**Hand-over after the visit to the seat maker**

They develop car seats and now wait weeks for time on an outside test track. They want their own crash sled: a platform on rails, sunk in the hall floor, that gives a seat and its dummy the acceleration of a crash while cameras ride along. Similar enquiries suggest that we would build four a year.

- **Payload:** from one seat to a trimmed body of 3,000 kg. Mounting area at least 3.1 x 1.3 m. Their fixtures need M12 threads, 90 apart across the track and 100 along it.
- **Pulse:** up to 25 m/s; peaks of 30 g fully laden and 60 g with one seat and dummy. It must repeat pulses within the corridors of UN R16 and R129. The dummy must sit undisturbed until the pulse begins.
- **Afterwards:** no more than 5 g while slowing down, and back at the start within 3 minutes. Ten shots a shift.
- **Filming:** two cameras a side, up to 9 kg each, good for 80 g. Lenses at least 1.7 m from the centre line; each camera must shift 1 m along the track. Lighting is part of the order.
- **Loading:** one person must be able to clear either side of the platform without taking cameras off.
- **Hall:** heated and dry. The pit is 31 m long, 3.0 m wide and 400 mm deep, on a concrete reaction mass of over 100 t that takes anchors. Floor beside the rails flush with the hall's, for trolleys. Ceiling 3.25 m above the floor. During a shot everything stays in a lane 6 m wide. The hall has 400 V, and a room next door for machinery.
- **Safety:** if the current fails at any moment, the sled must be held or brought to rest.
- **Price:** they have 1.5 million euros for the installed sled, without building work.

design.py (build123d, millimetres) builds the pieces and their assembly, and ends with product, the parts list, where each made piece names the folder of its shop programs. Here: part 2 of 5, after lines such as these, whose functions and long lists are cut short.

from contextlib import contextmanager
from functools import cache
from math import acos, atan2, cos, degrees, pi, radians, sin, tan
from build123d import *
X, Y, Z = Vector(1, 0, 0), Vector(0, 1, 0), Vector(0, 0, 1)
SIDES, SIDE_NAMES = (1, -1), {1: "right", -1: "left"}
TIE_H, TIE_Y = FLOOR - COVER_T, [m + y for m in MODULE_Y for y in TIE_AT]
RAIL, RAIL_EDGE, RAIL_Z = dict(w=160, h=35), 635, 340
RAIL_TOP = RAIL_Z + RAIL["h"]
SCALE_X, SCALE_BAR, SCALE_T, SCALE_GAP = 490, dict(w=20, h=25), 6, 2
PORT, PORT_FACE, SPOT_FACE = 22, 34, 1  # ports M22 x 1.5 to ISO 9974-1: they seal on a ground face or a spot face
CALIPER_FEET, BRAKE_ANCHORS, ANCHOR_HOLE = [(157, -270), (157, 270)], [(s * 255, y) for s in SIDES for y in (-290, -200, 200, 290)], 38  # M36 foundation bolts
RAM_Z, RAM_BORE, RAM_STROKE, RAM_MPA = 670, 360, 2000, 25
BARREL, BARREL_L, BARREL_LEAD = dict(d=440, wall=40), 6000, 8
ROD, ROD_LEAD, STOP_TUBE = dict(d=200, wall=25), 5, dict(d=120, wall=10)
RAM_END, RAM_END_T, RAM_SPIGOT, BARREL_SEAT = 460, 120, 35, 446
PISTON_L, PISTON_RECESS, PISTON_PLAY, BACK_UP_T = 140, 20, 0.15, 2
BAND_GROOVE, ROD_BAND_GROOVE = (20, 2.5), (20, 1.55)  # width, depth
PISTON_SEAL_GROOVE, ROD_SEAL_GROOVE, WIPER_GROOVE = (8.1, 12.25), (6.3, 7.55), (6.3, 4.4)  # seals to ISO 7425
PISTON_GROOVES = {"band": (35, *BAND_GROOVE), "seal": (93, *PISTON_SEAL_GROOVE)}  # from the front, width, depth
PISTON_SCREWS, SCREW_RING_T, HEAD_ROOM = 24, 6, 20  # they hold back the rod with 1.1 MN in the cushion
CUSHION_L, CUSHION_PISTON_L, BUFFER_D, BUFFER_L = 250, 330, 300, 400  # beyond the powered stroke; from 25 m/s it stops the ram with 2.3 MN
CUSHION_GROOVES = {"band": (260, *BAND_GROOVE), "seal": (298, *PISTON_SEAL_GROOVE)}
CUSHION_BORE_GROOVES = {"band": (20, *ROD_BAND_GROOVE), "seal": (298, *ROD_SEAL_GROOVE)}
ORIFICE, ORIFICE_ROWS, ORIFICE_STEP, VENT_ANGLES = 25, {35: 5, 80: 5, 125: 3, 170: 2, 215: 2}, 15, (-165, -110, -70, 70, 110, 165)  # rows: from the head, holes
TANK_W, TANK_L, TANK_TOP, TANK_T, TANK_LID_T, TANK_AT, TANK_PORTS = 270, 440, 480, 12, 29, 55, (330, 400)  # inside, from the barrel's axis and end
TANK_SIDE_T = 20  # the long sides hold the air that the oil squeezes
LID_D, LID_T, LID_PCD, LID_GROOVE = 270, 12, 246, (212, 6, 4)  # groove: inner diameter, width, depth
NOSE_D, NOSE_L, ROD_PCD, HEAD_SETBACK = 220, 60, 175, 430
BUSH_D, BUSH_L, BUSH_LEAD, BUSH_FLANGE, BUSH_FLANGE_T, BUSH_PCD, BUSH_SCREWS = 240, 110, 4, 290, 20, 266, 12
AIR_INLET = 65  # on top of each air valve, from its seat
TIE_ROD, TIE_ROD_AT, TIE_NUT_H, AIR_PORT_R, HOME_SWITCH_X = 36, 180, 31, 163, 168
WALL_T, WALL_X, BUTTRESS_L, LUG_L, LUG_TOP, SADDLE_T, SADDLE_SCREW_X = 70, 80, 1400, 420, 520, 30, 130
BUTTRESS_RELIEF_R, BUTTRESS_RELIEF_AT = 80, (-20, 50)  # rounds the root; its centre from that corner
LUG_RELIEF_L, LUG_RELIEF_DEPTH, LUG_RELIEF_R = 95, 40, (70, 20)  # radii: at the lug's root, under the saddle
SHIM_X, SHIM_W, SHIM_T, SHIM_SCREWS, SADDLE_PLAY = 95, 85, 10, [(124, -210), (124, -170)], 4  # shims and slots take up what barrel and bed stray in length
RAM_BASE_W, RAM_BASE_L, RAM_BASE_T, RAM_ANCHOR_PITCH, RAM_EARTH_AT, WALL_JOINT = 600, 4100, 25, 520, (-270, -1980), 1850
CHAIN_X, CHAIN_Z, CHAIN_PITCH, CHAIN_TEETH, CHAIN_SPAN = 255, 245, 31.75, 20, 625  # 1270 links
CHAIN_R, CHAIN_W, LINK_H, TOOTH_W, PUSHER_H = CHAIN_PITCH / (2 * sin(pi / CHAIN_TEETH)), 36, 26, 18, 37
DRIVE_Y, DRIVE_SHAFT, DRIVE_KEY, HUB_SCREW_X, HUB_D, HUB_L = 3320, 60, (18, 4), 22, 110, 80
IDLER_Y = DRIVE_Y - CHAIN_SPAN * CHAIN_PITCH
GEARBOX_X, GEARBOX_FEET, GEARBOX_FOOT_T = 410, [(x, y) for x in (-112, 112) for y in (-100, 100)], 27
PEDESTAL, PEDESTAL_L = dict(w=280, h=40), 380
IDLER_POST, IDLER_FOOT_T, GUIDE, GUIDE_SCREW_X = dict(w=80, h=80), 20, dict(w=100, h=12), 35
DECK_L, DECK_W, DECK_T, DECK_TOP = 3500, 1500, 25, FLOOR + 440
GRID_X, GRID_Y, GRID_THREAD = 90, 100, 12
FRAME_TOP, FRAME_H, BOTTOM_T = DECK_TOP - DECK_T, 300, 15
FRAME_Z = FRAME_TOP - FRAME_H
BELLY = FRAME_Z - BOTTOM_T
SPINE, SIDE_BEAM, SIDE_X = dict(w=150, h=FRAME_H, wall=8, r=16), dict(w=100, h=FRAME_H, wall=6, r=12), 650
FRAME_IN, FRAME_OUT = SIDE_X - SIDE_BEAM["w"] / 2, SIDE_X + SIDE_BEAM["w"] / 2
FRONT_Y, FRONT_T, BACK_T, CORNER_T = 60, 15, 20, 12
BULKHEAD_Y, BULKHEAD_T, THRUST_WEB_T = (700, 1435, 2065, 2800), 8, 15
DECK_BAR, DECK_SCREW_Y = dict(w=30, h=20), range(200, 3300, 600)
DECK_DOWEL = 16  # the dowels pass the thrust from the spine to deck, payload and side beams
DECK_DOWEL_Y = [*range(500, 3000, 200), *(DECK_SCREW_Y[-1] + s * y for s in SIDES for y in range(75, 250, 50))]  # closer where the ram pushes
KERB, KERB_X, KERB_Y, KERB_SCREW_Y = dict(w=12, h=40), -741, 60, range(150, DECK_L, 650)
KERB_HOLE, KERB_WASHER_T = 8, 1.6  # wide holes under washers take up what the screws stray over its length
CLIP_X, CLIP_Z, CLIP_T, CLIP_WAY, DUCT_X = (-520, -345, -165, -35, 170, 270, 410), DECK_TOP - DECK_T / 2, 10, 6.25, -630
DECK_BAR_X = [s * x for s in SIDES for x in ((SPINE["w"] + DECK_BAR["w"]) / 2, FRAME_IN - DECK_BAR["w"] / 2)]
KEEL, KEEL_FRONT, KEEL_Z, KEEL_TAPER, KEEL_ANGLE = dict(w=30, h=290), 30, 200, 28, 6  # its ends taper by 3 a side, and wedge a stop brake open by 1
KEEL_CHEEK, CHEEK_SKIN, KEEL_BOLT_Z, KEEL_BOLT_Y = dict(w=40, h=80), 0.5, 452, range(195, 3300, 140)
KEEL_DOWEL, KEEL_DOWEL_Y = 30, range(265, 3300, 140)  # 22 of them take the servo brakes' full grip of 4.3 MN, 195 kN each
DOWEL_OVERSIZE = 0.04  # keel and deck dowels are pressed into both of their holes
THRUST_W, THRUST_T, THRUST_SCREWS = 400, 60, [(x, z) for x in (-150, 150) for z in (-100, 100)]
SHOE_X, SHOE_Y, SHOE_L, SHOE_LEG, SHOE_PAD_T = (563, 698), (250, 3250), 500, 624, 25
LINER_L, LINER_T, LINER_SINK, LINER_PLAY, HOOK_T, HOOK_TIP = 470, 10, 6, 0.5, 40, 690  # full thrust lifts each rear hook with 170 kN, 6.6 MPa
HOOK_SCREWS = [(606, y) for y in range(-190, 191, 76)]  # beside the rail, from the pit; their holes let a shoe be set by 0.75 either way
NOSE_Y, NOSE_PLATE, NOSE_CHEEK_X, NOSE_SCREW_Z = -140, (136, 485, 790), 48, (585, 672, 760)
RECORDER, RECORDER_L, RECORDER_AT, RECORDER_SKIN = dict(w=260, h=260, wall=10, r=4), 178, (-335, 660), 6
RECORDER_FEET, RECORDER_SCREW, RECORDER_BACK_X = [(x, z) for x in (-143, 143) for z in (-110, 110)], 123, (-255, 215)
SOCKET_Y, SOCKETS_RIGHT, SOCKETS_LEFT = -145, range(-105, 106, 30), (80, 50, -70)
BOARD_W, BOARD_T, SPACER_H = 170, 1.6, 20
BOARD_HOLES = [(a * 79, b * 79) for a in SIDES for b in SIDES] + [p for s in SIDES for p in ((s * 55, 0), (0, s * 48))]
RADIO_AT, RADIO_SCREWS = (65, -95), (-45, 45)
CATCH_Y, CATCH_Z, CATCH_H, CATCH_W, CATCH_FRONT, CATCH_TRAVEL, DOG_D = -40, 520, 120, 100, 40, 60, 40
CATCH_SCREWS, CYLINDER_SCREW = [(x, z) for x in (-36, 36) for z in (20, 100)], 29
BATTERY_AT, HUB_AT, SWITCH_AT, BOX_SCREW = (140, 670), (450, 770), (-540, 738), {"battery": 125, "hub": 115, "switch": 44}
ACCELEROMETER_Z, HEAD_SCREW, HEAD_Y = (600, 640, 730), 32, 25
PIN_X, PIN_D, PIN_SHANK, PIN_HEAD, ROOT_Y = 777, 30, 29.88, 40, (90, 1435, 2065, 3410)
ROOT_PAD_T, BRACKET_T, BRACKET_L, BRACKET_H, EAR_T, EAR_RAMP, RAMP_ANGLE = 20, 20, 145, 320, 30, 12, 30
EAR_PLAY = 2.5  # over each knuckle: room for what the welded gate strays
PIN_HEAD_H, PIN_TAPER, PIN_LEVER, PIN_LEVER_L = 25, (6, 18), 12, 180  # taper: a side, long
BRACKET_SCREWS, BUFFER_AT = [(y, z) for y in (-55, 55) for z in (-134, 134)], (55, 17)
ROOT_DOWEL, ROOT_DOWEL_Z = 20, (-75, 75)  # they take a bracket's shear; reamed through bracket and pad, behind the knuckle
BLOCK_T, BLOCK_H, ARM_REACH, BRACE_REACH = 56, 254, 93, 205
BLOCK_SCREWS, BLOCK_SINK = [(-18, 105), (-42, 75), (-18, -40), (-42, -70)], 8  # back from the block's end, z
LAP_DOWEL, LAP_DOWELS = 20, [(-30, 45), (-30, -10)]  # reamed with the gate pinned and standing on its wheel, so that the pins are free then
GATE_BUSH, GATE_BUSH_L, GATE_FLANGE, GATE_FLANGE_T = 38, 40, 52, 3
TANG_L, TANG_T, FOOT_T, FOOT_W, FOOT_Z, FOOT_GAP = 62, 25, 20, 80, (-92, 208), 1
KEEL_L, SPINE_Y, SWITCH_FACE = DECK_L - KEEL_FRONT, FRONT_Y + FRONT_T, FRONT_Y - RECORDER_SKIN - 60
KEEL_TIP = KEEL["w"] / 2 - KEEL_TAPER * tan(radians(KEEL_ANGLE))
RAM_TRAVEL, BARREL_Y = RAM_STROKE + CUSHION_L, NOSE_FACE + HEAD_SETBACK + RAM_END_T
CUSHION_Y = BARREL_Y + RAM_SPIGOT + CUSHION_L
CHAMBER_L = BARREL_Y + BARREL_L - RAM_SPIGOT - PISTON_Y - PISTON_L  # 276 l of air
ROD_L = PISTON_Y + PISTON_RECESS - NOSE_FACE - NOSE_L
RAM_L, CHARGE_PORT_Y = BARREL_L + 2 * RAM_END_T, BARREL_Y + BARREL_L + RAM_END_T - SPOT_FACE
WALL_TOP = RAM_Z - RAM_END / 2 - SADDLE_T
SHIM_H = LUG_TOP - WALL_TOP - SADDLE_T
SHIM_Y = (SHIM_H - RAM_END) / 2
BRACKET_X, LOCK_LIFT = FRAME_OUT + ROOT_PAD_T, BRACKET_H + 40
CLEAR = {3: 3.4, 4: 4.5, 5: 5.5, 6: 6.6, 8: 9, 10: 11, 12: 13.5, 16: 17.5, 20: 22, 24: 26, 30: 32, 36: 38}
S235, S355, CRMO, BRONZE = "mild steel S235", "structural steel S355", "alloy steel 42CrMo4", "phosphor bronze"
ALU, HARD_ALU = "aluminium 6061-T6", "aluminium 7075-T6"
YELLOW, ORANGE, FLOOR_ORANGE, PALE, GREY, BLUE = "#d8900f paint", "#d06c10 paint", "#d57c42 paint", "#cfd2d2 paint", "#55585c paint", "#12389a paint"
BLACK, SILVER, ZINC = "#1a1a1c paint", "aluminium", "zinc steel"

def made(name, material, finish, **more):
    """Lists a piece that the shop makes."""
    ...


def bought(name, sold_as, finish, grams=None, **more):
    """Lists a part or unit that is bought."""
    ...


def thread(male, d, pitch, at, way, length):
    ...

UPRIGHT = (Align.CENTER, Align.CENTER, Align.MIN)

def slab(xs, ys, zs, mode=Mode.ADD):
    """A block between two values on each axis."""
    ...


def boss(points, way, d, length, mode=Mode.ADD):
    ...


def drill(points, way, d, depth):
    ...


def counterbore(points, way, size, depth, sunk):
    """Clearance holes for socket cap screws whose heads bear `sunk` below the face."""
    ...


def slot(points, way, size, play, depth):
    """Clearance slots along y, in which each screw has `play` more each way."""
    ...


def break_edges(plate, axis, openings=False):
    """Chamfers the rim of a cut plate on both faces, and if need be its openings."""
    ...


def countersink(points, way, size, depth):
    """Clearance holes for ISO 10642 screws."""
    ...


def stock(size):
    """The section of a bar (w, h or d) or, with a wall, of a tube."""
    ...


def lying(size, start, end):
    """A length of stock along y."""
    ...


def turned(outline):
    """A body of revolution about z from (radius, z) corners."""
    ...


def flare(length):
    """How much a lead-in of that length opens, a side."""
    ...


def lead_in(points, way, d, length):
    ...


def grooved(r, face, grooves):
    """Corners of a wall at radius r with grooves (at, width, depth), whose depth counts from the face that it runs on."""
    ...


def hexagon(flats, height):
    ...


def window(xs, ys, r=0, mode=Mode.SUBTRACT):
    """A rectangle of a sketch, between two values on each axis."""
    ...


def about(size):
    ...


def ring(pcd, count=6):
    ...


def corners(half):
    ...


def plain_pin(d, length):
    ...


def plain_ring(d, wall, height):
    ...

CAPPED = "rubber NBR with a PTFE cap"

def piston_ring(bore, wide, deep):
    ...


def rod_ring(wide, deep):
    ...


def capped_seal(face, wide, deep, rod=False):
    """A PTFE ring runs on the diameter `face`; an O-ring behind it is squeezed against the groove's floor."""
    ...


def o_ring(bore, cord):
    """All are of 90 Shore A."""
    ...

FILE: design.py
# ---------------------------------------------------------------- ram; its round pieces have their axis along z


@made("Ram base", S355, GREY)
def make_ram_base():
    with BuildPart() as base:
        with BuildSketch():
            RectangleRounded(RAM_BASE_W, RAM_BASE_L, 10)
            with GridLocations(RAM_BASE_W - 140, RAM_ANCHOR_PITCH, 2, 8):
                Circle(ANCHOR_HOLE / 2, mode=Mode.SUBTRACT)
        extrude(amount=RAM_BASE_T)
        drill([(*RAM_EARTH_AT, 0)], Z, 8, RAM_BASE_T)
    return base.part


def wall_plate(outline, start, end):
    with BuildPart() as wall:
        with BuildSketch(Plane.YZ):
            add(outline)
            with Locations(*[(y, 220) for y in range(start + 250, end, 500)]):
                SlotOverall(340, 200, mode=Mode.SUBTRACT)
        extrude(amount=WALL_T / 2, both=True)
        break_edges(wall, Axis.X)
    return wall.part


@made("Ram wall", S355, BLUE)
def make_ram_wall():
    """The buttress behind the cap takes the thrust. The faces of both are dressed into one plane, and the relief at each root smooth."""
    top, back = RAM_Z + RAM_END / 2, RAM_L + BUTTRESS_L
    with BuildSketch() as outline:
        Polygon((WALL_JOINT, RAM_BASE_T), (back, RAM_BASE_T), (back, 200), (RAM_L + 100, top), (RAM_L, top), (RAM_L, WALL_TOP), (WALL_JOINT, WALL_TOP), align=None)
        with Locations(Vector(RAM_L, WALL_TOP) + BUTTRESS_RELIEF_AT):
            Circle(BUTTRESS_RELIEF_R, mode=Mode.SUBTRACT)
    return wall_plate(outline.sketch, WALL_JOINT, RAM_L - 500)


@made("Head wall", S355, BLUE)
def make_head_wall():
    """The lug before the head takes the cushion's force through a shim. Its face is dressed flat, and the relief at its root smooth."""
    seat, low = -SHIM_T, WALL_TOP - LUG_RELIEF_DEPTH
    with BuildSketch() as outline:
        Polygon((-LUG_L, RAM_BASE_T), (WALL_JOINT, RAM_BASE_T), (WALL_JOINT, WALL_TOP), (seat, WALL_TOP), (seat, LUG_TOP), (60 - LUG_L, LUG_TOP), (-LUG_L, LUG_TOP - 60), align=None)
        window((seat, seat + LUG_RELIEF_L), (low, WALL_TOP))
        for y, r in zip((seat, seat + LUG_RELIEF_L), LUG_RELIEF_R):
            fillet(outline.vertices().sort_by_distance((y, low))[0], r)
    return wall_plate(outline.sketch, 350, WALL_JOINT)


@made("Ram shim", S355, "blackened steel")
def make_ram_shim():
    """With the cap against its buttresses, each is faced to the gap that is measured between its lug and the head."""
    with BuildPart() as shim:
        with Locations((SHIM_X, 0, 0)):
            Box(SHIM_W, SHIM_H, SHIM_T)
        drill([(x, y - SHIM_Y, -SHIM_T / 2) for x, y in SHIM_SCREWS], Z, CLEAR[8], SHIM_T)
    return shim.part


@made("Ram saddle", S355, BLUE)
def make_ram_saddle():
    with BuildPart() as saddle:
        slab(about(RAM_END), about(RAM_END_T), (0, SADDLE_T))
        slot([(s * SADDLE_SCREW_X, 0, 0) for s in SIDES], Z, 16, SADDLE_PLAY, SADDLE_T)
    return saddle.part


RAM_SEAL = (BARREL_LEAD + 8, 10, 6)  # groove round a spigot: from the shoulder, width, depth under the bore


def air_port(at, way, depth):
    for d, deep in ((14, depth), (PORT, 22)):
        drill([at], way, d, deep)


def ram_end():
    """What head and cap share: a square block with a ring groove whose floor, z = 0, takes the barrel, and the tie rods' holes."""
    r = RAM_BORE / 2 - 0.1
    slab(about(RAM_END), about(RAM_END), (-RAM_END_T, RAM_SPIGOT))
    drill([(0, 0, 0)], Z, BARREL_SEAT, RAM_SPIGOT)
    turned([(0, 0), (r, 0), *grooved(r, RAM_BORE / 2, [RAM_SEAL]), (r, RAM_SPIGOT), (0, RAM_SPIGOT)])
    drill([(x, y, -RAM_END_T) for x, y in corners(TIE_ROD_AT)], Z, CLEAR[TIE_ROD], RAM_END_T + RAM_SPIGOT)
    drill([(s * SADDLE_SCREW_X, -RAM_END / 2, -RAM_END_T / 2) for s in SIDES], Y, 16, 30)


@made("Ram head", S355, BLUE)
def make_ram_head():
    with BuildPart() as head:
        ram_end()
        drill([(0, 0, -RAM_END_T)], Z, BUSH_D, RAM_END_T + RAM_SPIGOT)
        lead_in([(0, 0, -RAM_END_T)], Z, BUSH_D, BUSH_LEAD)
        drill([(x, y, -RAM_END_T) for x, y in ring(BUSH_PCD, BUSH_SCREWS)], Z, 10, 25)
        drill([(HOME_SWITCH_X, 0, -RAM_END_T)], Z, 18, 28)
        drill([(s * x, y, -RAM_END_T) for s in SIDES for x, y in SHIM_SCREWS], Z, 8, 24)
    return head.part


@made("Ram cap", S355, BLUE)
def make_ram_cap():
    with BuildPart() as cap:
        ram_end()
        air_port((0, AIR_PORT_R, -RAM_END_T), Z, RAM_END_T + RAM_SPIGOT)
        drill([(0, AIR_PORT_R, -RAM_END_T)], Z, PORT_FACE, SPOT_FACE)
    return cap.part


STOP_RING = CUSHION_Y + CUSHION_PISTON_L + 10 - BARREL_Y  # the vents, and two M20 screws that stop the cushion piston


@made("Barrel", S355, BLUE)
def make_barrel():
    """Cylinder tube, bought bored and honed to 360 H8. The oil cushion lies in its front and the charge in its rear; at work no seal passes a hole."""
    holes = [(RAM_SPIGOT + z, (k - (count - 1) / 2) * ORIFICE_STEP) for z, count in ORIFICE_ROWS.items() for k in range(count)]
    holes += [(STOP_RING, angle) for angle in VENT_ANGLES]
    with BuildPart() as barrel:
        extrude(stock(BARREL), BARREL_L)
        for z, way in ((0, Z), (BARREL_L, -Z)):
            lead_in([(0, 0, z)], way, RAM_BORE, BARREL_LEAD)
        with Locations(*[Plane((0, 0, z), z_dir=Y.rotate(Axis.Z, angle)).location for z, angle in holes]):
            Cylinder(ORIFICE / 2, BARREL["d"], align=UPRIGHT, mode=Mode.SUBTRACT)
        drill([(-BARREL["d"] / 2, 0, STOP_RING)], X, 20, BARREL["d"])
    return barrel.part


TANK_FOOT = ((BARREL["d"] / 2) ** 2 - (TANK_W / 2) ** 2) ** 0.5


@made("Tank end", S355, BLUE)
def make_tank_end():
    """The tank takes the cushion's 18 l of oil, and air at 0.2 MPa drives them back."""
    with BuildPart() as end:
        with BuildSketch():
            window(about(TANK_W), (TANK_FOOT + 4, TANK_TOP), mode=Mode.ADD)
            Circle(BARREL["d"] / 2, mode=Mode.SUBTRACT)
        extrude(amount=TANK_T)
    return end.part


@made("Tank side", S355, BLUE)
def make_tank_side():
    """Its lower edge is bevelled to lie on the barrel."""
    x = (TANK_W + TANK_SIDE_T) / 2
    foot = Vector(x, ((BARREL["d"] / 2) ** 2 - x**2) ** 0.5)
    with BuildPart() as side:
        slab((TANK_W / 2, TANK_W / 2 + TANK_SIDE_T), (0, TANK_TOP), about(TANK_L + 2 * TANK_T))
        split(bisect_by=Plane(foot, z_dir=foot))
    return side.part


@made("Tank lid", S355, BLUE)
def make_tank_lid():
    with BuildPart() as lid:
        slab(about(TANK_W + TANK_T), (0, TANK_LID_T), (-TANK_T / 2, TANK_L + TANK_T / 2))
        air_port((0, TANK_LID_T, TANK_PORTS[0]), -Y, TANK_LID_T)
        drill([(0, TANK_LID_T, TANK_PORTS[1])], -Y, PORT, TANK_LID_T)
    return lid.part


@bought("Level switch", "oil level probe 24 V 20 mA with two switch points, M22x1.5 with soft seal", "nickel", 250, threads=[thread(True, PORT, 1.5, (0, 0, 0), -Z, 14)])
def make_level_switch():
    """The ram is charged only while the level shows that the cushion is full."""
    with BuildPart() as switch:
        hexagon(27, 40)
        boss([(0, 0, 0)], -Z, PORT, 14)
        boss([(0, 0, 0)], -Z, 12, 275)
    return switch.part


@made("Cushion piston", HARD_ALU, SILVER)
def make_cushion_piston():
    """Floats on the rod. Struck by the buffer, it drives the oil ahead of it through the barrel's orifices and shuts them row by row."""
    r, bore = RAM_BORE / 2 - PISTON_PLAY, ROD["d"] / 2 + PISTON_PLAY
    with BuildPart() as piston:
        inside = grooved(bore, ROD["d"] / 2, CUSHION_BORE_GROOVES.values())
        turned([(bore, 0), (r, 0), *grooved(r, RAM_BORE / 2, CUSHION_GROOVES.values()), (r, CUSHION_PISTON_L), (bore, CUSHION_PISTON_L), *inside[::-1]])
    return piston.part


@bought("Ram buffer", "polyurethane buffer sleeve 300 x 200 x 400, 75 Shore D", "#b08a3c plastic", 19000, material="TPU")
def make_ram_buffer():
    """It sits tight on the rod and gives about 80 in the hardest shot."""
    return plain_ring(BUFFER_D, (BUFFER_D - ROD["d"]) / 2 + 0.25, BUFFER_L)


@made("Stop tube", S355, "steel")
def make_stop_tube():
    with BuildPart() as tube:
        extrude(stock(STOP_TUBE), CHAMBER_L - LID_T)
        drill([(-STOP_TUBE["d"] / 2, 0, CHAMBER_L - 70)], X, 20, STOP_TUBE["d"])  # lets the charge reach all of the piston
    return tube.part


@made("Ram piston", HARD_ALU, SILVER)
def make_ram_piston():
    """The heads of the rod's screws lie in a ring groove, which the lid seals off from the charge."""
    r, (seal, seal_w, seal_deep) = RAM_BORE / 2 - PISTON_PLAY, LID_GROOVE
    with BuildPart() as piston:
        turned([(0, 0), (r, 0), *grooved(r, RAM_BORE / 2, PISTON_GROOVES.values()), (r, PISTON_L), (0, PISTON_L)])
        drill([(0, 0, 0)], Z, ROD["d"] + 0.2, PISTON_RECESS)
        for size, deep in ((dict(d=ROD["d"] + 1, wall=ROD["wall"] + 1), HEAD_ROOM), (dict(d=seal + 2 * seal_w, wall=seal_w), seal_deep)):
            extrude(Plane.XY.offset(PISTON_L) * stock(size), -deep, mode=Mode.SUBTRACT)
        drill([(x, y, PISTON_L) for x, y in ring(ROD_PCD, PISTON_SCREWS)], -Z, CLEAR[12], PISTON_L)
        drill([(x, y, PISTON_L) for x, y in ring(LID_PCD)], -Z, 8, 20)
    return piston.part


@made("Screw ring", CRMO, "blackened steel")
def make_screw_ring():
    """Spreads the screws' force over the aluminium."""
    with BuildPart() as washer:
        extrude(stock(dict(d=ROD["d"] - 1, wall=ROD["wall"] - 1)), SCREW_RING_T)
        drill([(x, y, 0) for x, y in ring(ROD_PCD, PISTON_SCREWS)], Z, CLEAR[12], SCREW_RING_T)
    return washer.part


@made("Piston lid", HARD_ALU, SILVER)
def make_piston_lid():
    with BuildPart() as lid:
        extrude(stock(dict(d=LID_D)), LID_T)
        countersink([(x, y, LID_T) for x, y in ring(LID_PCD)], -Z, 8, LID_T)
    return lid.part


@made("Ram rod", CRMO, "chrome")
def make_ram_rod():
    """Its joint with the piston lies in the vented part of the barrel, and needs no seal."""
    r, bore = ROD["d"] / 2, ROD["d"] / 2 - ROD["wall"]
    with BuildPart() as rod:
        turned([(bore, 0), (r - flare(ROD_LEAD), 0), (r, ROD_LEAD), (r, ROD_L), (bore, ROD_L)])
        for z, way, count in ((0, Z, 6), (ROD_L, -Z, PISTON_SCREWS)):
            drill([(x, y, z) for x, y in ring(ROD_PCD, count)], way, 12, 32)
    return rod.part


@made("Ram nose", CRMO, "blackened steel")
def make_ram_nose():
    r, pilot = NOSE_D / 2, ROD["d"] / 2 - ROD["wall"] - 1
    with BuildPart() as nose:
        turned([(0, 0), (r - 5, 0), (r, 5), (r, NOSE_L - 1), (r - 1, NOSE_L), (pilot, NOSE_L), (pilot, NOSE_L + 19), (pilot - 1, NOSE_L + 20), (0, NOSE_L + 20)])
        countersink([(x, y, 0) for x, y in ring(ROD_PCD)], Z, 12, NOSE_L)
    return nose.part


BUSH_GROOVES, BUSH_SEAL = {"wiper": (-14, *WIPER_GROOVE), "seal": (50, *ROD_SEAL_GROOVE)}, (80, 6, 4)  # in the bush and round it: from the head's face, width, depth


@made("Rod bush", BRONZE, "bronze")
def make_rod_bush():
    bore, r, flange = ROD["d"] / 2 + 0.1, BUSH_D / 2 - 0.04, BUSH_FLANGE / 2
    inner, outer = grooved(bore, ROD["d"] / 2, BUSH_GROOVES.values()), grooved(r, BUSH_D / 2, [BUSH_SEAL])
    with BuildPart() as bush:
        turned([(bore, -BUSH_FLANGE_T), (flange, -BUSH_FLANGE_T), (flange, 0), (r, 0), *outer, (r, BUSH_L - 1), (r - 1, BUSH_L), (bore + 1, BUSH_L), (bore, BUSH_L - 1), *inner[::-1]])
        drill([(x, y, 0) for x, y in ring(BUSH_PCD, BUSH_SCREWS)], -Z, CLEAR[10], BUSH_FLANGE_T)
    return bush.part


@bought("Barrel seal", "ORING 348x7", "black rubber", material="rubber NBR")
def make_barrel_seal():
    return o_ring(348, 7)


@bought("Back-up ring", "split PTFE back-up ring 348 x 360 x 2", "white plastic", 30, material="PTFE", flexible=True)
def make_back_up_ring():
    with BuildPart() as back_up:
        extrude(stock(dict(d=RAM_BORE - 0.1, wall=RAM_SEAL[2] - 0.05)), BACK_UP_T)
    return back_up.part


@bought("Lid seal", "ORING 213x5", "black rubber", material="rubber NBR")
def make_lid_seal():
    return o_ring(213, 5)


@bought("Bush seal", "ORING 232x5", "black rubber", material="rubber NBR")
def make_bush_seal():
    return o_ring(232, 5)


@bought("Piston seal", "PTFE glide ring piston seal 360 x 335.5 x 8.1 with its rubber energiser, 60 MPa", "#6b5a3a plastic", 190, material=CAPPED)
def make_piston_seal():
    return capped_seal(RAM_BORE, *PISTON_SEAL_GROOVE)


@bought("Rod seal", "PTFE step seal 200 x 215.1 x 6.3 with its rubber energiser, 60 MPa", "#6b5a3a plastic", 55, material=CAPPED)
def make_rod_seal():
    return capped_seal(ROD["d"], *ROD_SEAL_GROOVE, rod=True)


@bought("Rod wiper", "PTFE wiper ring 200 x 208.8 x 6.3 with its rubber energiser", "#6b5a3a plastic", 30, material=CAPPED)
def make_rod_wiper():
    return rod_ring(*WIPER_GROOVE)


@bought("Wear band", "split PTFE guide band 360 x 20 x 2.5", "#6b5a3a plastic", 120, material="PTFE", flexible=True)
def make_wear_band():
    return piston_ring(RAM_BORE, *BAND_GROOVE)


@bought("Rod band", "split PTFE guide band 200 x 20 x 1.55", "#6b5a3a plastic", 45, material="PTFE", flexible=True)
def make_rod_band():
    return rod_ring(*ROD_BAND_GROOVE)


TIE_ROD_L = RAM_L + 2 * (TIE_NUT_H + 8)


@bought("Tie rod", "stud M36 class 10.9", "blackened steel", 50000, threads=[thread(True, TIE_ROD, 4, (0, 0, 0), Z, 90), thread(True, TIE_ROD, 4, (0, 0, TIE_ROD_L), -Z, 90)])
def make_tie_rod():
    with BuildPart() as stud:
        extrude(stock(dict(d=TIE_ROD)), TIE_ROD_L)
    return stud.part


@bought("Tie rod nut", "hexagon nut M36 class 10", "blackened steel", 390, threads=[thread(False, TIE_ROD, 4, (0, 0, 0), Z, TIE_NUT_H)])
def make_tie_rod_nut():
    with BuildPart() as nut:
        with BuildSketch():
            RegularPolygon(27.5, 6, major_radius=False)
            Circle(TIE_ROD / 2, mode=Mode.SUBTRACT)
        extrude(amount=TIE_NUT_H)
    return nut.part


@bought("Air valve", "charge and vent valve 31.5 MPa, solenoids 24 V 1 A, venting without current, with relief valve and pressure sensor", BLACK, 1800, threads=[thread(True, PORT, 1.5, (0, 0, 0), -Z, 14)])
def make_air_valve():
    with BuildPart() as valve:
        boss([(0, 0, -14)], Z, PORT, 14)
        boss([(0, 0, 0)], Z, 30, 30)
        slab(about(60), about(50), (30, 90))
        drill([(0, 0, -14)], Z, 12, AIR_INLET + 22)
        drill([(0, 0, AIR_INLET)], Y, 12, 25)
    return valve.part


@bought("Home switch", "inductive switch 24 V 15 mA, range 8 mm, on its M18 stand-off", "nickel", 400, threads=[thread(True, 18, 1.5, (0, 0, 0), -Z, 18)])
def make_home_switch():
    with BuildPart() as switch:
        boss([(0, 0, -18)], Z, 18, HEAD_SETBACK + 13)
        boss([(0, 0, 0)], Z, 27, 25)
    return switch.part


# ---------------------------------------------------------------- return drive


@made("Pedestal", S235, GREY)
def make_pedestal():
    with BuildPart() as pedestal:
        lying(PEDESTAL, *about(PEDESTAL_L))
        drill([(x, y, PEDESTAL["h"] / 2) for x, y in GEARBOX_FEET], -Z, 16, PEDESTAL["h"])
        drill([(a * 80, b * 162, PEDESTAL["h"] / 2) for a, b in corners(1)], -Z, CLEAR[20], PEDESTAL["h"])  # foundation bolts
    return pedestal.part


# At a friction of 0.28 a laden sled drags with 16 kN, and the vented ram that it pushes home with 4: together 2000 N m
GEAR_MOTOR = "bevel gear motor 5.5 kW 400 V 11 A with brake and multi-turn absolute encoder, 20 rpm, 2400 N m"
SHAFT_END = CHAIN_X - HUB_L / 2 - GEARBOX_X


@bought("Gear motor", GEAR_MOTOR, BLUE, 165000)
def make_gear_motor():
    foot = PEDESTAL["h"] - CHAIN_Z
    with BuildPart() as motor:
        slab(about(180), about(270), (foot, 125))
        fillet(motor.edges().filter_by(Axis.X).group_by(Axis.Z)[-1], 50)
        slab(about(260), about(260), (foot, foot + GEARBOX_FOOT_T))
        boss([(-110, 0, 0)], X, 120, 220)
        boss([(0, 135, 0)], Y, 140, 75)
        boss([(0, 210, 0)], Y, 250, 500)
        boss([(0, 710, 0)], Y, 60, 70)  # encoder
        slab((-180, -100), (290, 420), about(110))
        drill([(x, y, foot) for x, y in GEARBOX_FEET], Z, CLEAR[16], GEARBOX_FOOT_T)
        drill([(-110, 0, 0)], X, DRIVE_SHAFT + 0.1, 120)
    return motor.part


@bought("Motor shaft", GEAR_MOTOR, "steel", 4600)
def make_motor_shaft():
    with BuildPart() as shaft:
        boss([(SHAFT_END, 0, 0)], X, DRIVE_SHAFT, 9.9 - SHAFT_END)
        slab((SHAFT_END, SHAFT_END + HUB_L), about(DRIVE_KEY[0]), (0, DRIVE_SHAFT / 2 + DRIVE_KEY[1]))  # key 18 x 11, DIN 6885
    return shaft.part


def sprocket():
    with BuildSketch(Plane.YZ) as teeth:
        Circle(CHAIN_R + 10)
        with PolarLocations(CHAIN_R + 7, CHAIN_TEETH):
            SlotOverall(33, 19, mode=Mode.SUBTRACT)
    extrude(teeth.sketch, TOOTH_W / 2, both=True)


@bought("Drive sprocket", "sprocket 20B z20, keyed bore 60", "blackened steel", 7500, threads=[thread(False, 8, 1.25, (HUB_SCREW_X, HUB_D / 2, 0), -Y, 25)])
def make_drive_sprocket():
    with BuildPart() as wheel:
        sprocket()
        boss([(-HUB_L / 2, 0, 0)], X, HUB_D, HUB_L)
        drill([(-HUB_L / 2, 0, 0)], X, DRIVE_SHAFT, HUB_L)
        slab(about(HUB_L), about(DRIVE_KEY[0]), (0, DRIVE_SHAFT / 2 + DRIVE_KEY[1] + 0.3), Mode.SUBTRACT)
        drill([(HUB_SCREW_X, 0, 0)], Y, 8, HUB_D / 2)
    return wheel.part


IDLER = "idler sprocket 20B z20 with sealed ball bearing, bore 20"


@bought("Idler sprocket", IDLER, "blackened steel", 4300)
def make_idler_sprocket():
    with BuildPart() as wheel:
        sprocket()
        drill([(-TOOTH_W / 2, 0, 0)], X, 40.1, TOOTH_W)
    return wheel.part


@bought("Idler bearing", IDLER, "steel", 300)
def make_idler_bearing():
    with BuildPart() as inner:
        boss([(-12, 0, 0)], X, 40, 42)
        boss([(-12, 0, 0), (TOOTH_W / 2 + 0.1, 0, 0)], X, 46, 2.9)
        drill([(-12, 0, 0)], X, 20.2, 42)
    return inner.part


@made("Idler post", S235, GREY)
def make_idler_post():
    with BuildPart() as post:
        extrude(stock(IDLER_POST), CHAIN_Z + 50 - IDLER_FOOT_T)
        drill([(-IDLER_POST["w"] / 2, 0, CHAIN_Z - IDLER_FOOT_T)], X, 20, 45)
    return post.part


@made("Idler foot", S235, GREY)
def make_idler_foot():
    """It slides under its M20 foundation bolts to tension the chain."""
    with BuildPart() as foot:
        with BuildSketch():
            RectangleRounded(220, 320, 10)
            with GridLocations(150, 190, 2, 2):
                SlotOverall(72, CLEAR[20], rotation=90, mode=Mode.SUBTRACT)
        extrude(amount=IDLER_FOOT_T)
    return foot.part


@bought("Return chain", "roller chain 20B with one pusher link", "blackened steel", 150000)
def make_return_chain():
    """It runs in an open slot, and only while the hall's doors are locked."""
    span = DRIVE_Y - IDLER_Y
    with BuildPart() as chain:
        for outer, inner, wide in ((LINK_H / 2, -LINK_H / 2, CHAIN_W), (10, -LINK_H / 2, TOOTH_W + 1)):
            with BuildSketch(Plane.YZ):
                SlotCenterToCenter(span, 2 * (CHAIN_R + outer))
                SlotCenterToCenter(span, 2 * (CHAIN_R + inner), mode=Mode.SUBTRACT)
            extrude(amount=wide / 2, both=True, mode=Mode.ADD if wide == CHAIN_W else Mode.SUBTRACT)
        pusher = CATCH_Y - DOG_D / 2 - 2 - (DRIVE_Y + IDLER_Y) / 2
        slab(about(TOOTH_W), (pusher - 50, pusher), (CHAIN_R + 11, CHAIN_R + PUSHER_H))
    return chain.part


# ---------------------------------------------------------------- sled


SWITCH_SCREWS = [(SWITCH_AT[0], SWITCH_AT[1] + s * BOX_SCREW["switch"]) for s in SIDES]


def front_holes():
    """Tapped holes of the front plate, by thread: (x, z)."""
    return {
        8: [(RECORDER_AT[0] + x, RECORDER_AT[1] + z) for x, z in RECORDER_FEET]
        + [(BATTERY_AT[0], BATTERY_AT[1] + s * BOX_SCREW["battery"]) for s in SIDES]
        + [(HUB_AT[0] + s * BOX_SCREW["hub"], HUB_AT[1]) for s in SIDES]
        + SWITCH_SCREWS,
        10: [(CHAIN_X + x, CATCH_Z + z) for x, z in CATCH_SCREWS],
        6: [(0, z) for z in ACCELEROMETER_Z],
    }


@made("Bottom plate", S355, YELLOW)
def make_bottom_plate():
    with BuildPart() as plate:
        with BuildSketch():
            window(about(2 * FRAME_OUT), (0, DECK_L), 3, Mode.ADD)
            ribs = (SPINE_Y, *BULKHEAD_Y, DECK_L - 30)
            for s in SIDES:
                for y0, y1 in zip(ribs, ribs[1:]):
                    window((s * 105, s * 550), (y0 + 30, y1 - 30), 60)
        extrude(amount=BOTTOM_T)
        break_edges(plate, Axis.Z)
        drill([(SCALE_X + s * HEAD_SCREW, HEAD_Y, 0) for s in SIDES], Z, 6, BOTTOM_T)
    return plate.part


@made("Spine", S355, YELLOW)
def make_spine():
    with BuildPart() as tube:
        lying(SPINE, SPINE_Y, DECK_L - BACK_T)
    return tube.part


@made("Side beam", S355, YELLOW)
def make_side_beam():
    with BuildPart() as tube:
        lying(SIDE_BEAM, CORNER_T, DECK_L - BACK_T)
    return tube.part


@made("Thrust web", S355, YELLOW)
def make_thrust_web():
    """Doubles the spine where the ram's thrust enters it."""
    with BuildPart() as web:
        with BuildSketch(Plane.YZ) as face:
            window((BULKHEAD_Y[-1] + BULKHEAD_T / 2, DECK_L - BACK_T), (0, FRAME_H - DECK_BAR["h"]), mode=Mode.ADD)
            chamfer(face.vertices(), 12)  # clears the welds
        extrude(amount=THRUST_WEB_T / 2, both=True)
    return web.part


@made("Deck bar", S355, YELLOW)
def make_deck_bar():
    """Welded along a tube's web, it takes the deck's screws and dowels."""
    with BuildPart() as bar:
        lying(DECK_BAR, SPINE_Y, DECK_L - BACK_T)
        drill([(0, y, DECK_BAR["h"] / 2) for y in DECK_SCREW_Y], -Z, 12, DECK_BAR["h"])
        drill([(0, y, DECK_BAR["h"] / 2) for y in DECK_DOWEL_Y], -Z, DECK_DOWEL, DECK_BAR["h"])
    return bar.part


@made("Bulkhead", S355, YELLOW)
def make_bulkhead():
    with BuildPart() as web:
        with BuildSketch(Plane.XZ) as face:
            Rectangle(FRAME_IN - SPINE["w"] / 2, FRAME_H)
            chamfer(face.vertices(), DECK_BAR["w"] + DECK_BAR["h"] + 3)  # clears the deck bars and the tubes' welds
            SlotOverall(330, 150, mode=Mode.SUBTRACT)
        extrude(amount=BULKHEAD_T / 2, both=True)
    return web.part


@made("Front plate", S355, "#b9700c paint")
def make_front_plate():
    with BuildPart() as plate:
        slab(about(2 * FRAME_IN), (0, FRONT_T), (0, FRAME_H))
        for size, points in front_holes().items():
            drill([(x, 0, z - FRAME_Z) for x, z in points], Y, size, FRONT_T)
    return plate.part


@made("Back plate", S355, YELLOW)
def make_back_plate():
    with BuildPart() as plate:
        slab(about(2 * FRAME_OUT), (-BACK_T, 0), (0, FRAME_H))
        drill([(x, 0, RAM_Z + z - FRAME_Z) for x, z in THRUST_SCREWS], -Y, 12, BACK_T)
    return plate.part


@made("Corner plate", S355, ORANGE)
def make_corner_plate():
    with BuildPart() as plate:
        with BuildSketch(Plane.XZ):
            window((FRAME_IN - SIDE_X, BRACKET_X + BRACKET_T - SIDE_X), (0, FRAME_H), 4, Mode.ADD)
            with Locations((28, 160)):
                SlotOverall(46, 22, rotation=90, mode=Mode.SUBTRACT)  # takes a lifting hook and vents the beam
        extrude(amount=CORNER_T / 2, both=True)
    return plate.part


FRONT_RIB, FRONT_RIB_LEAN = dict(w=15, h=50), 22


@made("Front rib", S355, YELLOW)
def make_front_rib():
    with BuildPart() as rib:
        extrude(stock(FRONT_RIB).translate((0, 0, -20)), 215)
        split(bisect_by=Plane(z_dir=(sin(radians(FRONT_RIB_LEAN)), 0, cos(radians(FRONT_RIB_LEAN))), origin=(0, 0, 0)))
    return rib.part

@made("Keel", CRMO, "steel")
def make_keel():
    """It lies flat here, with its lower edge on the y axis."""
    half, row = KEEL["w"] / 2, KEEL_BOLT_Z - KEEL_Z
    edge = [(0, KEEL_TIP), (KEEL_TAPER, half), (KEEL_L - KEEL_TAPER, half), (KEEL_L, KEEL_TIP)]
    with BuildPart() as keel:
        with BuildSketch(Plane.YZ):
            Polygon(*[(y, -z) for y, z in edge], *edge[::-1], align=None)
        extrude(amount=KEEL["h"])
        drill([(row, y, half) for y in KEEL_BOLT_Y], -Z, CLEAR[20], KEEL["w"])
        drill([(row, y, half) for y in KEEL_DOWEL_Y], -Z, KEEL_DOWEL, KEEL["w"])
    return keel.part


@made("Tapped keel cheek", S355, YELLOW)
def make_tapped_keel_cheek():
    """Its face, x = 0, is ground once the frame is welded and straightened; the keel is bolted to it, and both are reamed together."""
    with BuildPart() as cheek:
        slab((CHEEK_SKIN - KEEL_CHEEK["w"], 0), (0, KEEL_L), (-KEEL_CHEEK["h"], 0))
        for d, row in ((20, KEEL_BOLT_Y), (KEEL_DOWEL, KEEL_DOWEL_Y)):
            drill([(0, y, KEEL_BOLT_Z - BELLY) for y in row], -X, d, KEEL_CHEEK["w"])
    return cheek.part


@bought("Keel dowel", "hardened oversize dowel pin 30.04 x 70", "steel", 390)
def make_keel_dowel():
    return plain_pin(KEEL_DOWEL + DOWEL_OVERSIZE, KEEL["w"] + KEEL_CHEEK["w"])


@bought("Deck dowel", "hardened oversize dowel pin 16.04 x 45", "steel", 70)
def make_deck_dowel():
    return plain_pin(DECK_DOWEL + DOWEL_OVERSIZE, DECK_T + DECK_BAR["h"])


@made("Thrust plate", CRMO, "blackened steel")
def make_thrust_plate():
    """The ram's face. It bears on the back plate over the spine."""
    with BuildPart() as plate:
        slab(about(THRUST_W), (0, THRUST_T), (FRAME_Z + 10 - RAM_Z, FRAME_TOP - 10 - RAM_Z))
        countersink([(x, THRUST_T, z) for x, z in THRUST_SCREWS], -Y, 12, THRUST_T)
    return plate.part


@made("Deck", ALU, "#b4b4bc aluminium")
def make_deck():
    grid = GridLocations(GRID_X, GRID_Y, DECK_W // GRID_X, DECK_L // GRID_Y).local_locations
    with BuildSketch() as outline:
        RectangleRounded(DECK_W, DECK_L, 6)
    top = Face(outline.wire(), [Wire.make_circle(GRID_THREAD / 2, Plane(hole.position)) for hole in grid])
    with BuildPart() as deck:
        extrude(top, DECK_T, dir=-Z, clean=False)
        break_edges(deck, Axis.Z)
        countersink([(x, y - DECK_L / 2, 0) for x in DECK_BAR_X for y in DECK_SCREW_Y], -Z, 12, DECK_T)
        drill([(x, y - DECK_L / 2, 0) for x in DECK_BAR_X for y in DECK_DOWEL_Y], -Z, DECK_DOWEL, DECK_T)
        drill([(KERB_X, y - DECK_L / 2, 0) for y in KERB_SCREW_Y], -Z, 6, DECK_T)
        drill([(x, -DECK_L / 2, CLIP_Z - DECK_TOP) for x in CLIP_X], Y, 4, 14)
    return deck.part


@made("Deck kerb", ALU, "#77767a paint")
def make_deck_kerb():
    with BuildPart() as kerb:
        lying(KERB, KERB_Y, DECK_L)
        drill([(0, y, KERB["h"] / 2) for y in KERB_SCREW_Y], -Z, KERB_HOLE, KERB["h"])
    return kerb.part


@bought("Kerb washer", "ISO7089 M6", "blackened steel")
def make_kerb_washer():
    return plain_ring(12, 2.8, KERB_WASHER_T)


@bought("Cable clip", "twin cable cleat 45 wide", "black plastic", 8, material="PA6")
def make_cable_clip():
    with BuildPart() as clip:
        slab(about(45), (-CLIP_T, 0), about(23))
        for s in SIDES:
            slab(about(45), (-6, 0), (s * (CLIP_WAY - 2.75), s * (CLIP_WAY + 2.75)), Mode.SUBTRACT)
        drill([(0, 0, 0)], -Y, CLEAR[4], CLIP_T)
    return clip.part


@bought("Cable duct", "self-adhesive cable duct 25 x 15", "black plastic", 50, material="PVC")
def make_cable_duct():
    with BuildPart() as duct:
        extrude(Pos(0, -7.5) * stock(dict(w=25, h=15, wall=1.5, r=2)), FRAME_H - 10)
    return duct.part


# Pad, shoe, liner and hook have their origin on the rail's inner top edge.
LINER_LOW = -RAIL["h"] - LINER_T
SHOE_TOP, SHOE_SPLIT = BELLY - SHOE_PAD_T - RAIL_TOP, LINER_LOW + LINER_SINK


def on_rail(points, z):
    return [(x - RAIL_EDGE, y, z) for x, y in points]


def liner_pocket():
    """Its ends, in shoe and hook, take the liner's drag. Its corners are run out for the cutter."""
    back = SHOE_LEG - RAIL_EDGE
    with BuildSketch(Plane.XY.offset(LINER_LOW)) as pocket:
        window((back, RAIL["w"]), about(LINER_L + 0.2), mode=Mode.ADD)
        with Locations(*[(back, y) for y in about(LINER_L + 0.2 - 22)]):
            Circle(11)
    extrude(pocket.sketch, LINER_T - LINER_LOW, mode=Mode.SUBTRACT)


@made("Shoe pad", S355, "#4a3414 paint")
def make_shoe_pad():
    """All four are milled to one plane after welding."""
    with BuildPart() as pad:
        slab((SHOE_X[0] - RAIL_EDGE, HOOK_TIP - RAIL_EDGE), about(LINER_L), (SHOE_TOP, SHOE_TOP + SHOE_PAD_T))
        drill(on_rail(HOOK_SCREWS, SHOE_TOP), Z, 16, SHOE_PAD_T)
    return pad.part


@made("Shoe", HARD_ALU, "#9a9a98 aluminium")
def make_shoe():
    with BuildPart() as shoe:
        slab([x - RAIL_EDGE for x in SHOE_X], about(SHOE_L), (SHOE_SPLIT, SHOE_TOP))
        slab((SHOE_LEG - RAIL_EDGE, RAIL["w"]), about(SHOE_L), (SHOE_SPLIT, LINER_T - LINER_SINK), Mode.SUBTRACT)
        liner_pocket()
        drill(on_rail(HOOK_SCREWS, SHOE_SPLIT), Z, CLEAR[16], SHOE_TOP - SHOE_SPLIT)
    return shoe.part


@made("Shoe liner", "phenolic laminate", "#3a3a3a plastic")
def make_shoe_liner():
    """A graphite-filled bearing grade, which does not melt. With the hook off and the sled jacked up, shoe and liner come away on the track."""
    with BuildPart() as liner:
        slab((SHOE_LEG - RAIL_EDGE, SHOE_X[1] - RAIL_EDGE), about(LINER_L), (LINER_LOW, LINER_T))
        slab((-LINER_PLAY, RAIL["w"]), about(LINER_L), (-RAIL["h"] - LINER_PLAY, 0), Mode.SUBTRACT)
        slab((HOOK_TIP - RAIL_EDGE, RAIL["w"]), about(LINER_L), (LINER_LOW, 0), Mode.SUBTRACT)
    return liner.part


@made("Shoe hook", S355, "#9a9a98 paint")
def make_shoe_hook():
    with BuildPart() as hook:
        slab((SHOE_X[0] - RAIL_EDGE, HOOK_TIP - RAIL_EDGE), about(SHOE_L), (SHOE_SPLIT - HOOK_T, SHOE_SPLIT))
        liner_pocket()
        drill(on_rail(HOOK_SCREWS, SHOE_SPLIT), -Z, CLEAR[16], HOOK_T)
    return hook.part


NOSE_T, NOSE_CHEEK_T, NOSE_DUCT = 10, 20, (-60, 700)


@made("Nose cheek", S355, "#6b4a20 paint")
def make_nose_cheek():
    with BuildPart() as cheek:
        with BuildSketch(Plane.YZ):
            Polygon((NOSE_Y, FRAME_Z + 30), (FRONT_Y, FRAME_Z + 30), (FRONT_Y, FRAME_TOP), (NOSE_Y + 60, FRAME_TOP), (NOSE_Y, NOSE_PLATE[2] - 5), align=None)
            with Locations(NOSE_DUCT):
                SlotOverall(150, 80, rotation=90, mode=Mode.SUBTRACT)
        extrude(amount=NOSE_CHEEK_T / 2, both=True)
        drill([(0, NOSE_Y, z) for z in NOSE_SCREW_Z], Y, 12, 28)
    return cheek.part


@made("Nose plate", ALU, SILVER)
def make_nose_plate():
    """Guards the accelerometers and their leads."""
    wide, low, high = NOSE_PLATE
    with BuildPart() as plate:
        with BuildSketch(Plane.XZ):
            window(about(wide), (0, high - low), 3, Mode.ADD)
            with GridLocations(36, 0, 3, 1):
                SlotOverall(130, 10, rotation=90, mode=Mode.SUBTRACT)
        extrude(amount=NOSE_T)
        break_edges(plate, Axis.Y, openings=True)
        drill([(s * NOSE_CHEEK_X, 0, z - low) for s in SIDES for z in NOSE_SCREW_Z], -Y, CLEAR[12], NOSE_T)
    return plate.part


@made("Recorder back", ALU, SILVER)
def make_recorder_back():
    with BuildPart() as back:
        with BuildSketch(Plane.XZ):
            window(RECORDER_BACK_X, about(RECORDER["h"] + 16), 6, Mode.ADD)
        extrude(amount=RECORDER_SKIN)
        drill([(x, 0, z) for x, z in RECORDER_FEET] + [(x - RECORDER_AT[0], 0, z - RECORDER_AT[1]) for x, z in SWITCH_SCREWS], -Y, CLEAR[8], RECORDER_SKIN)
        drill([(x, 0, z) for x, z in BOARD_HOLES], -Y, 3, RECORDER_SKIN)
    return back.part


@made("Recorder case", ALU, SILVER)
def make_recorder_case():
    half = RECORDER["w"] / 2
    with BuildPart() as case:
        lying(RECORDER, -RECORDER_L, 0)
        drill([(x, -RECORDER_L, z) for x, z in corners(RECORDER_SCREW)], Y, 5, 16)
        for s, heights in ((1, SOCKETS_RIGHT), (-1, SOCKETS_LEFT)):
            drill([(s * half, SOCKET_Y, z) for z in heights], X * -s, 12, RECORDER["wall"])
        drill([(RADIO_AT[0] + x, RADIO_AT[1], half) for x in RADIO_SCREWS], -Z, 5, RECORDER["wall"])
        drill([(*RADIO_AT, half)], -Z, 9, RECORDER["wall"])
    return case.part


@made("Recorder lid", ALU, "#a9a59e aluminium")
def make_recorder_lid():
    with BuildPart() as lid:
        with BuildSketch(Plane.XZ):
            RectangleRounded(RECORDER["w"] + 4, RECORDER["h"] + 4, 4)
        extrude(amount=RECORDER_SKIN)
        drill([(x, 0, z) for x, z in corners(RECORDER_SCREW)], -Y, CLEAR[5], RECORDER_SKIN)
    return lid.part


@made("Recorder board", "FR4", "green")
def make_recorder_board():
    with BuildPart() as board:
        with BuildSketch():
            Rectangle(BOARD_W, BOARD_W)
            with Locations(*BOARD_HOLES):
                Circle(1.6, mode=Mode.SUBTRACT)
        extrude(amount=BOARD_T)
    return board.part


@bought("Board spacer", "hexagon spacer M3 x 20, male and female", "brass", 4, threads=[thread(True, 3, 0.5, (0, 0, 0), -Z, 5), thread(False, 3, 0.5, (0, 0, SPACER_H), -Z, 9)])
def make_board_spacer():
    with BuildPart() as spacer:
        with BuildSketch():
            RegularPolygon(2.75, 6, major_radius=False)
        extrude(amount=SPACER_H)
        boss([(0, 0, 0)], -Z, 3, 5)
        drill([(0, 0, SPACER_H)], -Z, 3, 9)
    return spacer.part


@bought("Socket", "keyed M12 panel socket with its plug, 60 V 8 A", "#e8e8e4 plastic", 30, threads=[thread(True, 12, 1, (0, 0, 0), -Z, 10)])
def make_socket():
    with BuildPart() as socket:
        turned([(0, -12), (5, -12), (5, -10), (6, -10), (6, 0), (9, 0), (9, 16), (7, 18), (5, 28), (0, 28)])
    return socket.part


@bought("Radio", "shock-rated wireless bridge with gigabit Ethernet and a serial port, 24 V 6 W", SILVER, 350)
def make_radio():
    with BuildPart() as radio:
        slab(about(110), about(50), (0, 4))
        slab(about(72), about(50), (4, 22))
        drill([(x, 0, 0) for x in RADIO_SCREWS], Z, CLEAR[5], 4)
    return radio.part


def flanged_box(xs, zs, deep, ears):
    """A unit that is screwed to the front plate by two ears."""
    with BuildPart() as unit:
        slab(xs, (-deep, 0), zs)
        fillet(unit.edges().filter_by(Axis.Y), 6)
        for x, z in ears:
            slab((x - 15, x + 15), (-5, 0), (z - 15, z + 15))
        drill([(x, 0, z) for x, z in ears], -Y, CLEAR[8], 5)
    return unit.part


@bought("Battery", "shock-rated battery pack 24 V 15 Ah 20 A, with protection, thermistor, fuse and main switch", BLACK, 4200)
def make_battery():
    return flanged_box(about(110), about(2 * BOX_SCREW["battery"] - 28), 75, [(0, s * BOX_SCREW["battery"]) for s in SIDES])


@bought("Camera hub", "shock-rated camera hub, 24 V 12 A, gigabit Ethernet and trigger", BLACK, 1900)
def make_camera_hub():
    return flanged_box(about(2 * BOX_SCREW["hub"] - 28), about(75), 90, [(s * BOX_SCREW["hub"], 0) for s in SIDES])


@bought("Camera switch", "shock-rated gigabit Ethernet switch for three cameras, passing on 24 V 3 A and trigger", BLACK, 600)
def make_camera_switch():
    return flanged_box(about(80), about(2 * BOX_SCREW["switch"] - 28), 60, [(0, s * BOX_SCREW["switch"]) for s in SIDES])


@bought("Accelerometer", "accelerometer 200 g, 5 V 10 mA, 0.5 to 4.5 V out, stud M6", "nickel", 40, threads=[thread(True, 6, 1, (0, 0, 0), -Z, 8)])
def make_accelerometer():
    with BuildPart() as sensor:
        with BuildSketch():
            RegularPolygon(9.5, 6, major_radius=False)
        extrude(amount=24)
        boss([(0, 0, 0)], -Z, 6, 8)
    return sensor.part


@bought("Reading head", "magnetic reading head 24 V 50 mA, on its bracket", YELLOW, 600)
def make_reading_head():
    with BuildPart() as head:
        slab(about(90), about(40), (-30, 0))
        slab(about(16), about(40), (TIE_H + SCALE_T + SCALE_GAP - BELLY, -30))
        drill([(s * HEAD_SCREW, 0, 0) for s in SIDES], -Z, CLEAR[6], 30)
    return head.part


CATCH_BACK, CATCH_GRIP = FRONT_Y - CATCH_Y, 20
DOG_LOW = CHAIN_Z + CHAIN_R + LINK_H / 2 + 3 + CATCH_TRAVEL


@made("Catch block", S355, BLACK)
def make_catch_block():
    with BuildPart() as block:
        slab(about(CATCH_W), (-CATCH_FRONT, CATCH_BACK), (0, CATCH_H))
        drill([(0, 0, 0)], Z, DOG_D, CATCH_H)
        counterbore([(x, -CATCH_FRONT, z) for x, z in CATCH_SCREWS], Y, 10, CATCH_BACK + CATCH_FRONT, CATCH_BACK + CATCH_FRONT - CATCH_GRIP)
        drill([(0, s * CYLINDER_SCREW, CATCH_H) for s in SIDES], -Z, 6, 16)
    return block.part


DOG_L = CATCH_Z + CATCH_H - DOG_LOW


@made("Catch dog", CRMO, "blackened steel")
def make_catch_dog():
    r = DOG_D / 2 - 0.04
    with BuildPart() as dog:
        turned([(0, 0), (r - 4, 0), (r, 4), (r, DOG_L - 1), (r - 1, DOG_L), (0, DOG_L)])
        drill([(0, 0, DOG_L)], -Z, 10, 24)
    return dog.part


CATCH_DRIVE = "electric cylinder 24 V 2 A, 60 stroke, 400 N, self-locking, with a switch at each end"


@bought("Catch cylinder", CATCH_DRIVE, "dark grey paint", 1100)
def make_catch_cylinder():
    with BuildPart() as cylinder:
        slab(about(70), about(74), (0, 8))
        boss([(0, 0, 8)], Z, 34, 130)
        drill([(0, 0, 0)], Z, 12.1, 10)
        drill([(0, 0, 10)], Z, 24.1, CATCH_TRAVEL + 10)
        drill([(0, s * CYLINDER_SCREW, 0) for s in SIDES], Z, CLEAR[6], 8)
    return cylinder.part


@bought("Catch rod", CATCH_DRIVE, "chrome", 150, threads=[thread(True, 10, 1.5, (0, 0, 0), -Z, 16)])
def make_catch_rod():
    with BuildPart() as rod:
        turned([(0, -16), (5, -16), (5, 0), (6, 0), (6, CATCH_TRAVEL + 10), (12, CATCH_TRAVEL + 10), (12, CATCH_TRAVEL + 20), (0, CATCH_TRAVEL + 20)])
    return rod.part


# ---------------------------------------------------------------- gates; root pieces have their origin on the pin


@made("Root pad", S355, YELLOW)
def make_root_pad():
    with BuildPart() as pad:
        with BuildSketch(Plane.YZ):
            RectangleRounded(BRACKET_L, BRACKET_H, 4)
        extrude(amount=ROOT_PAD_T)
        drill([(0, y, z) for y, z in BRACKET_SCREWS], X, 16, ROOT_PAD_T)
        drill([(0, 0, z) for z in ROOT_DOWEL_Z], X, ROOT_DOWEL, ROOT_PAD_T)
    return pad.part


BRACKET_FACE, BRACKET_SINK = BRACKET_X + BRACKET_T - PIN_X, 8
EAR_SEAT, EAR_END = BLOCK_H / 2 + GATE_FLANGE_T, BLOCK_T / 2 + EAR_RAMP


@made("Root bracket", CRMO, ZINC)
def make_root_bracket():
    """The ears' ramps lead the knuckle in."""
    back, rise = BRACKET_X - PIN_X, EAR_RAMP * tan(radians(RAMP_ANGLE))
    with BuildPart() as bracket:
        slab((back, BRACKET_FACE), about(BRACKET_L), about(BRACKET_H))
        for s, z in ((-1, EAR_SEAT), (1, EAR_SEAT + EAR_PLAY)):
            with BuildSketch(Plane.XZ):
                ear = [(back, z), (BLOCK_T / 2, z), (EAR_END, z + rise), (EAR_END, BRACKET_H / 2), (back, BRACKET_H / 2)]
                Polygon(*[(a, s * b) for a, b in ear][::s], align=None)
            extrude(amount=BLOCK_T / 2, both=True)
        drill([(0, 0, BRACKET_H / 2)], -Z, PIN_D, BRACKET_H)
        counterbore([(BRACKET_FACE, y, z) for y, z in BRACKET_SCREWS], -X, 16, BRACKET_T, BRACKET_SINK)
        drill([(BRACKET_FACE, s * BUFFER_AT[0], BUFFER_AT[1]) for s in SIDES], -X, 8, BRACKET_T)
        drill([(BRACKET_FACE, 0, 0)], -X, 10, BRACKET_T)
        drill([(BRACKET_FACE, 0, z) for z in ROOT_DOWEL_Z], -X, ROOT_DOWEL, BRACKET_T)
        drill([(EAR_END, 0, (EAR_T - BRACKET_H) / 2)], -X, 8, EAR_END)
    return bracket.part


@bought("Root dowel", f"ISO2338 {ROOT_DOWEL}x{BRACKET_T + ROOT_PAD_T}", "stainless steel")
def make_root_dowel():
    return plain_pin(ROOT_DOWEL, BRACKET_T + ROOT_PAD_T)


@bought("Gate stop", "ISO4017 M10x20", ZINC)
def make_gate_stop():
    """Set so that the far knuckle meets it with its bore in line, and locked with threadlocker."""
    return make_hexagon_bolt(10, 20)


@bought("Gate buffer", "rubber buffer 25 x 9, stud M8", "black rubber", 20, material="rubber NR", threads=[thread(True, 8, 1.25, (0, 0, 0), -Z, 12)])
def make_gate_buffer():
    with BuildPart() as buffer:
        boss([(0, 0, 0)], Z, 25, -BRACKET_FACE - BLOCK_T / 2)
        boss([(0, 0, 0)], -Z, 8, 12)
    return buffer.part


@made("Gate pin", CRMO, "blackened steel")
def make_gate_pin():
    r, head, (taper, point) = PIN_SHANK / 2, PIN_HEAD / 2, PIN_TAPER
    with BuildPart() as pin:
        turned([(0, -BRACKET_H - point), (r - taper, -BRACKET_H - point), (r, -BRACKET_H), (r, 0), (head, 0), (head, PIN_HEAD_H - 1), (head - 1, PIN_HEAD_H), (0, PIN_HEAD_H)])
        drill([(0, -head, PIN_HEAD_H / 2)], Y, PIN_LEVER, PIN_HEAD)
    return pin.part


@bought("Pin lever", "spring pin 12 x 180, ISO 8752", "blackened steel", 100)
def make_pin_lever():
    """The handle by which a lock pin is rocked and drawn."""
    return plain_ring(PIN_LEVER, 2.5, PIN_LEVER_L)


@made("Gate bush", BRONZE, "bronze")
def make_gate_bush():
    r, bore, flange = GATE_BUSH / 2 + 0.04, PIN_D / 2, GATE_FLANGE / 2
    with BuildPart() as bush:
        turned([(bore + 0.5, -GATE_FLANGE_T), (flange - 1.5, -GATE_FLANGE_T), (flange, 1.5 - GATE_FLANGE_T), (flange, 0), (r, 0), (r, GATE_BUSH_L - 1), (r - 0.5, GATE_BUSH_L), (bore, GATE_BUSH_L), (bore, 0.5 - GATE_FLANGE_T)])
    return bush.part


BLOCK_LAP, BLOCK_ROUND = -TANG_T / 2, 12


def root_block(reach, side):
    """The knuckle of an arm or brace. The tang lies in the step at its back, in line with the pin."""
    half, high = BLOCK_T / 2, BLOCK_H / 2
    with BuildPart() as block:
        with BuildSketch(Plane.XZ):
            Polygon((-half, -high), (reach - 45, -high), (reach, -75), (reach, high), (-half, high), align=None)
        extrude(amount=half, both=True)
        fillet(block.edges().filter_by(Axis.Z).group_by(Axis.X)[0], BLOCK_ROUND)
        slab((reach - TANG_L, reach), (BLOCK_LAP, half), about(BLOCK_H), Mode.SUBTRACT)
        drill([(0, 0, high)], -Z, GATE_BUSH, BLOCK_H)
        counterbore([(reach + x, -half, z) for x, z in BLOCK_SCREWS], Y, 16, BLOCK_T, BLOCK_SINK)
        drill([(reach + x, -half, z) for x, z in LAP_DOWELS], Y, LAP_DOWEL, BLOCK_T)
        if side < 0:
            mirror(about=Plane.YZ, mode=Mode.REPLACE)
    return block.part


@made("Right arm block", HARD_ALU, SILVER)
def make_right_arm_block():
    return root_block(ARM_REACH, 1)


@made("Left arm block", HARD_ALU, SILVER)
def make_left_arm_block():
    return root_block(ARM_REACH, -1)


@made("Right brace block", HARD_ALU, SILVER)
def make_right_brace_block():
    return root_block(BRACE_REACH, 1)


@made("Left brace block", HARD_ALU, SILVER)
def make_left_brace_block():
    return root_block(BRACE_REACH, -1)


@made("Root foot", ALU, YELLOW)
def make_root_foot():
    """Closes the tube's end; its tang is milled from the solid."""
    with BuildPart() as foot:
        slab((0, FOOT_T), about(FOOT_W), FOOT_Z)
        slab((-TANG_L, 0), about(TANG_T), (FOOT_Z[0], BLOCK_H / 2))
        drill([(x - FOOT_GAP, -TANG_T / 2, z) for x, z in BLOCK_SCREWS], Y, 16, TANG_T)
        drill([(x - FOOT_GAP, -TANG_T / 2, z) for x, z in LAP_DOWELS], Y, LAP_DOWEL, TANG_T)
        drill([(0, 0, 160)], X, 10, FOOT_T)  # vents the tube while it is welded
    return foot.part


@bought("Lap dowel", f"ISO2338 {LAP_DOWEL}x40", "stainless steel")
def make_lap_dowel():
    return plain_pin(LAP_DOWEL, 40)


def along(start, end, distance=0):
    """A plane square to a member, with its x level and its y upward."""
    way = (end - start).normalized()
    return Plane(start + way * distance, x_dir=Z.cross(way), z_dir=way)
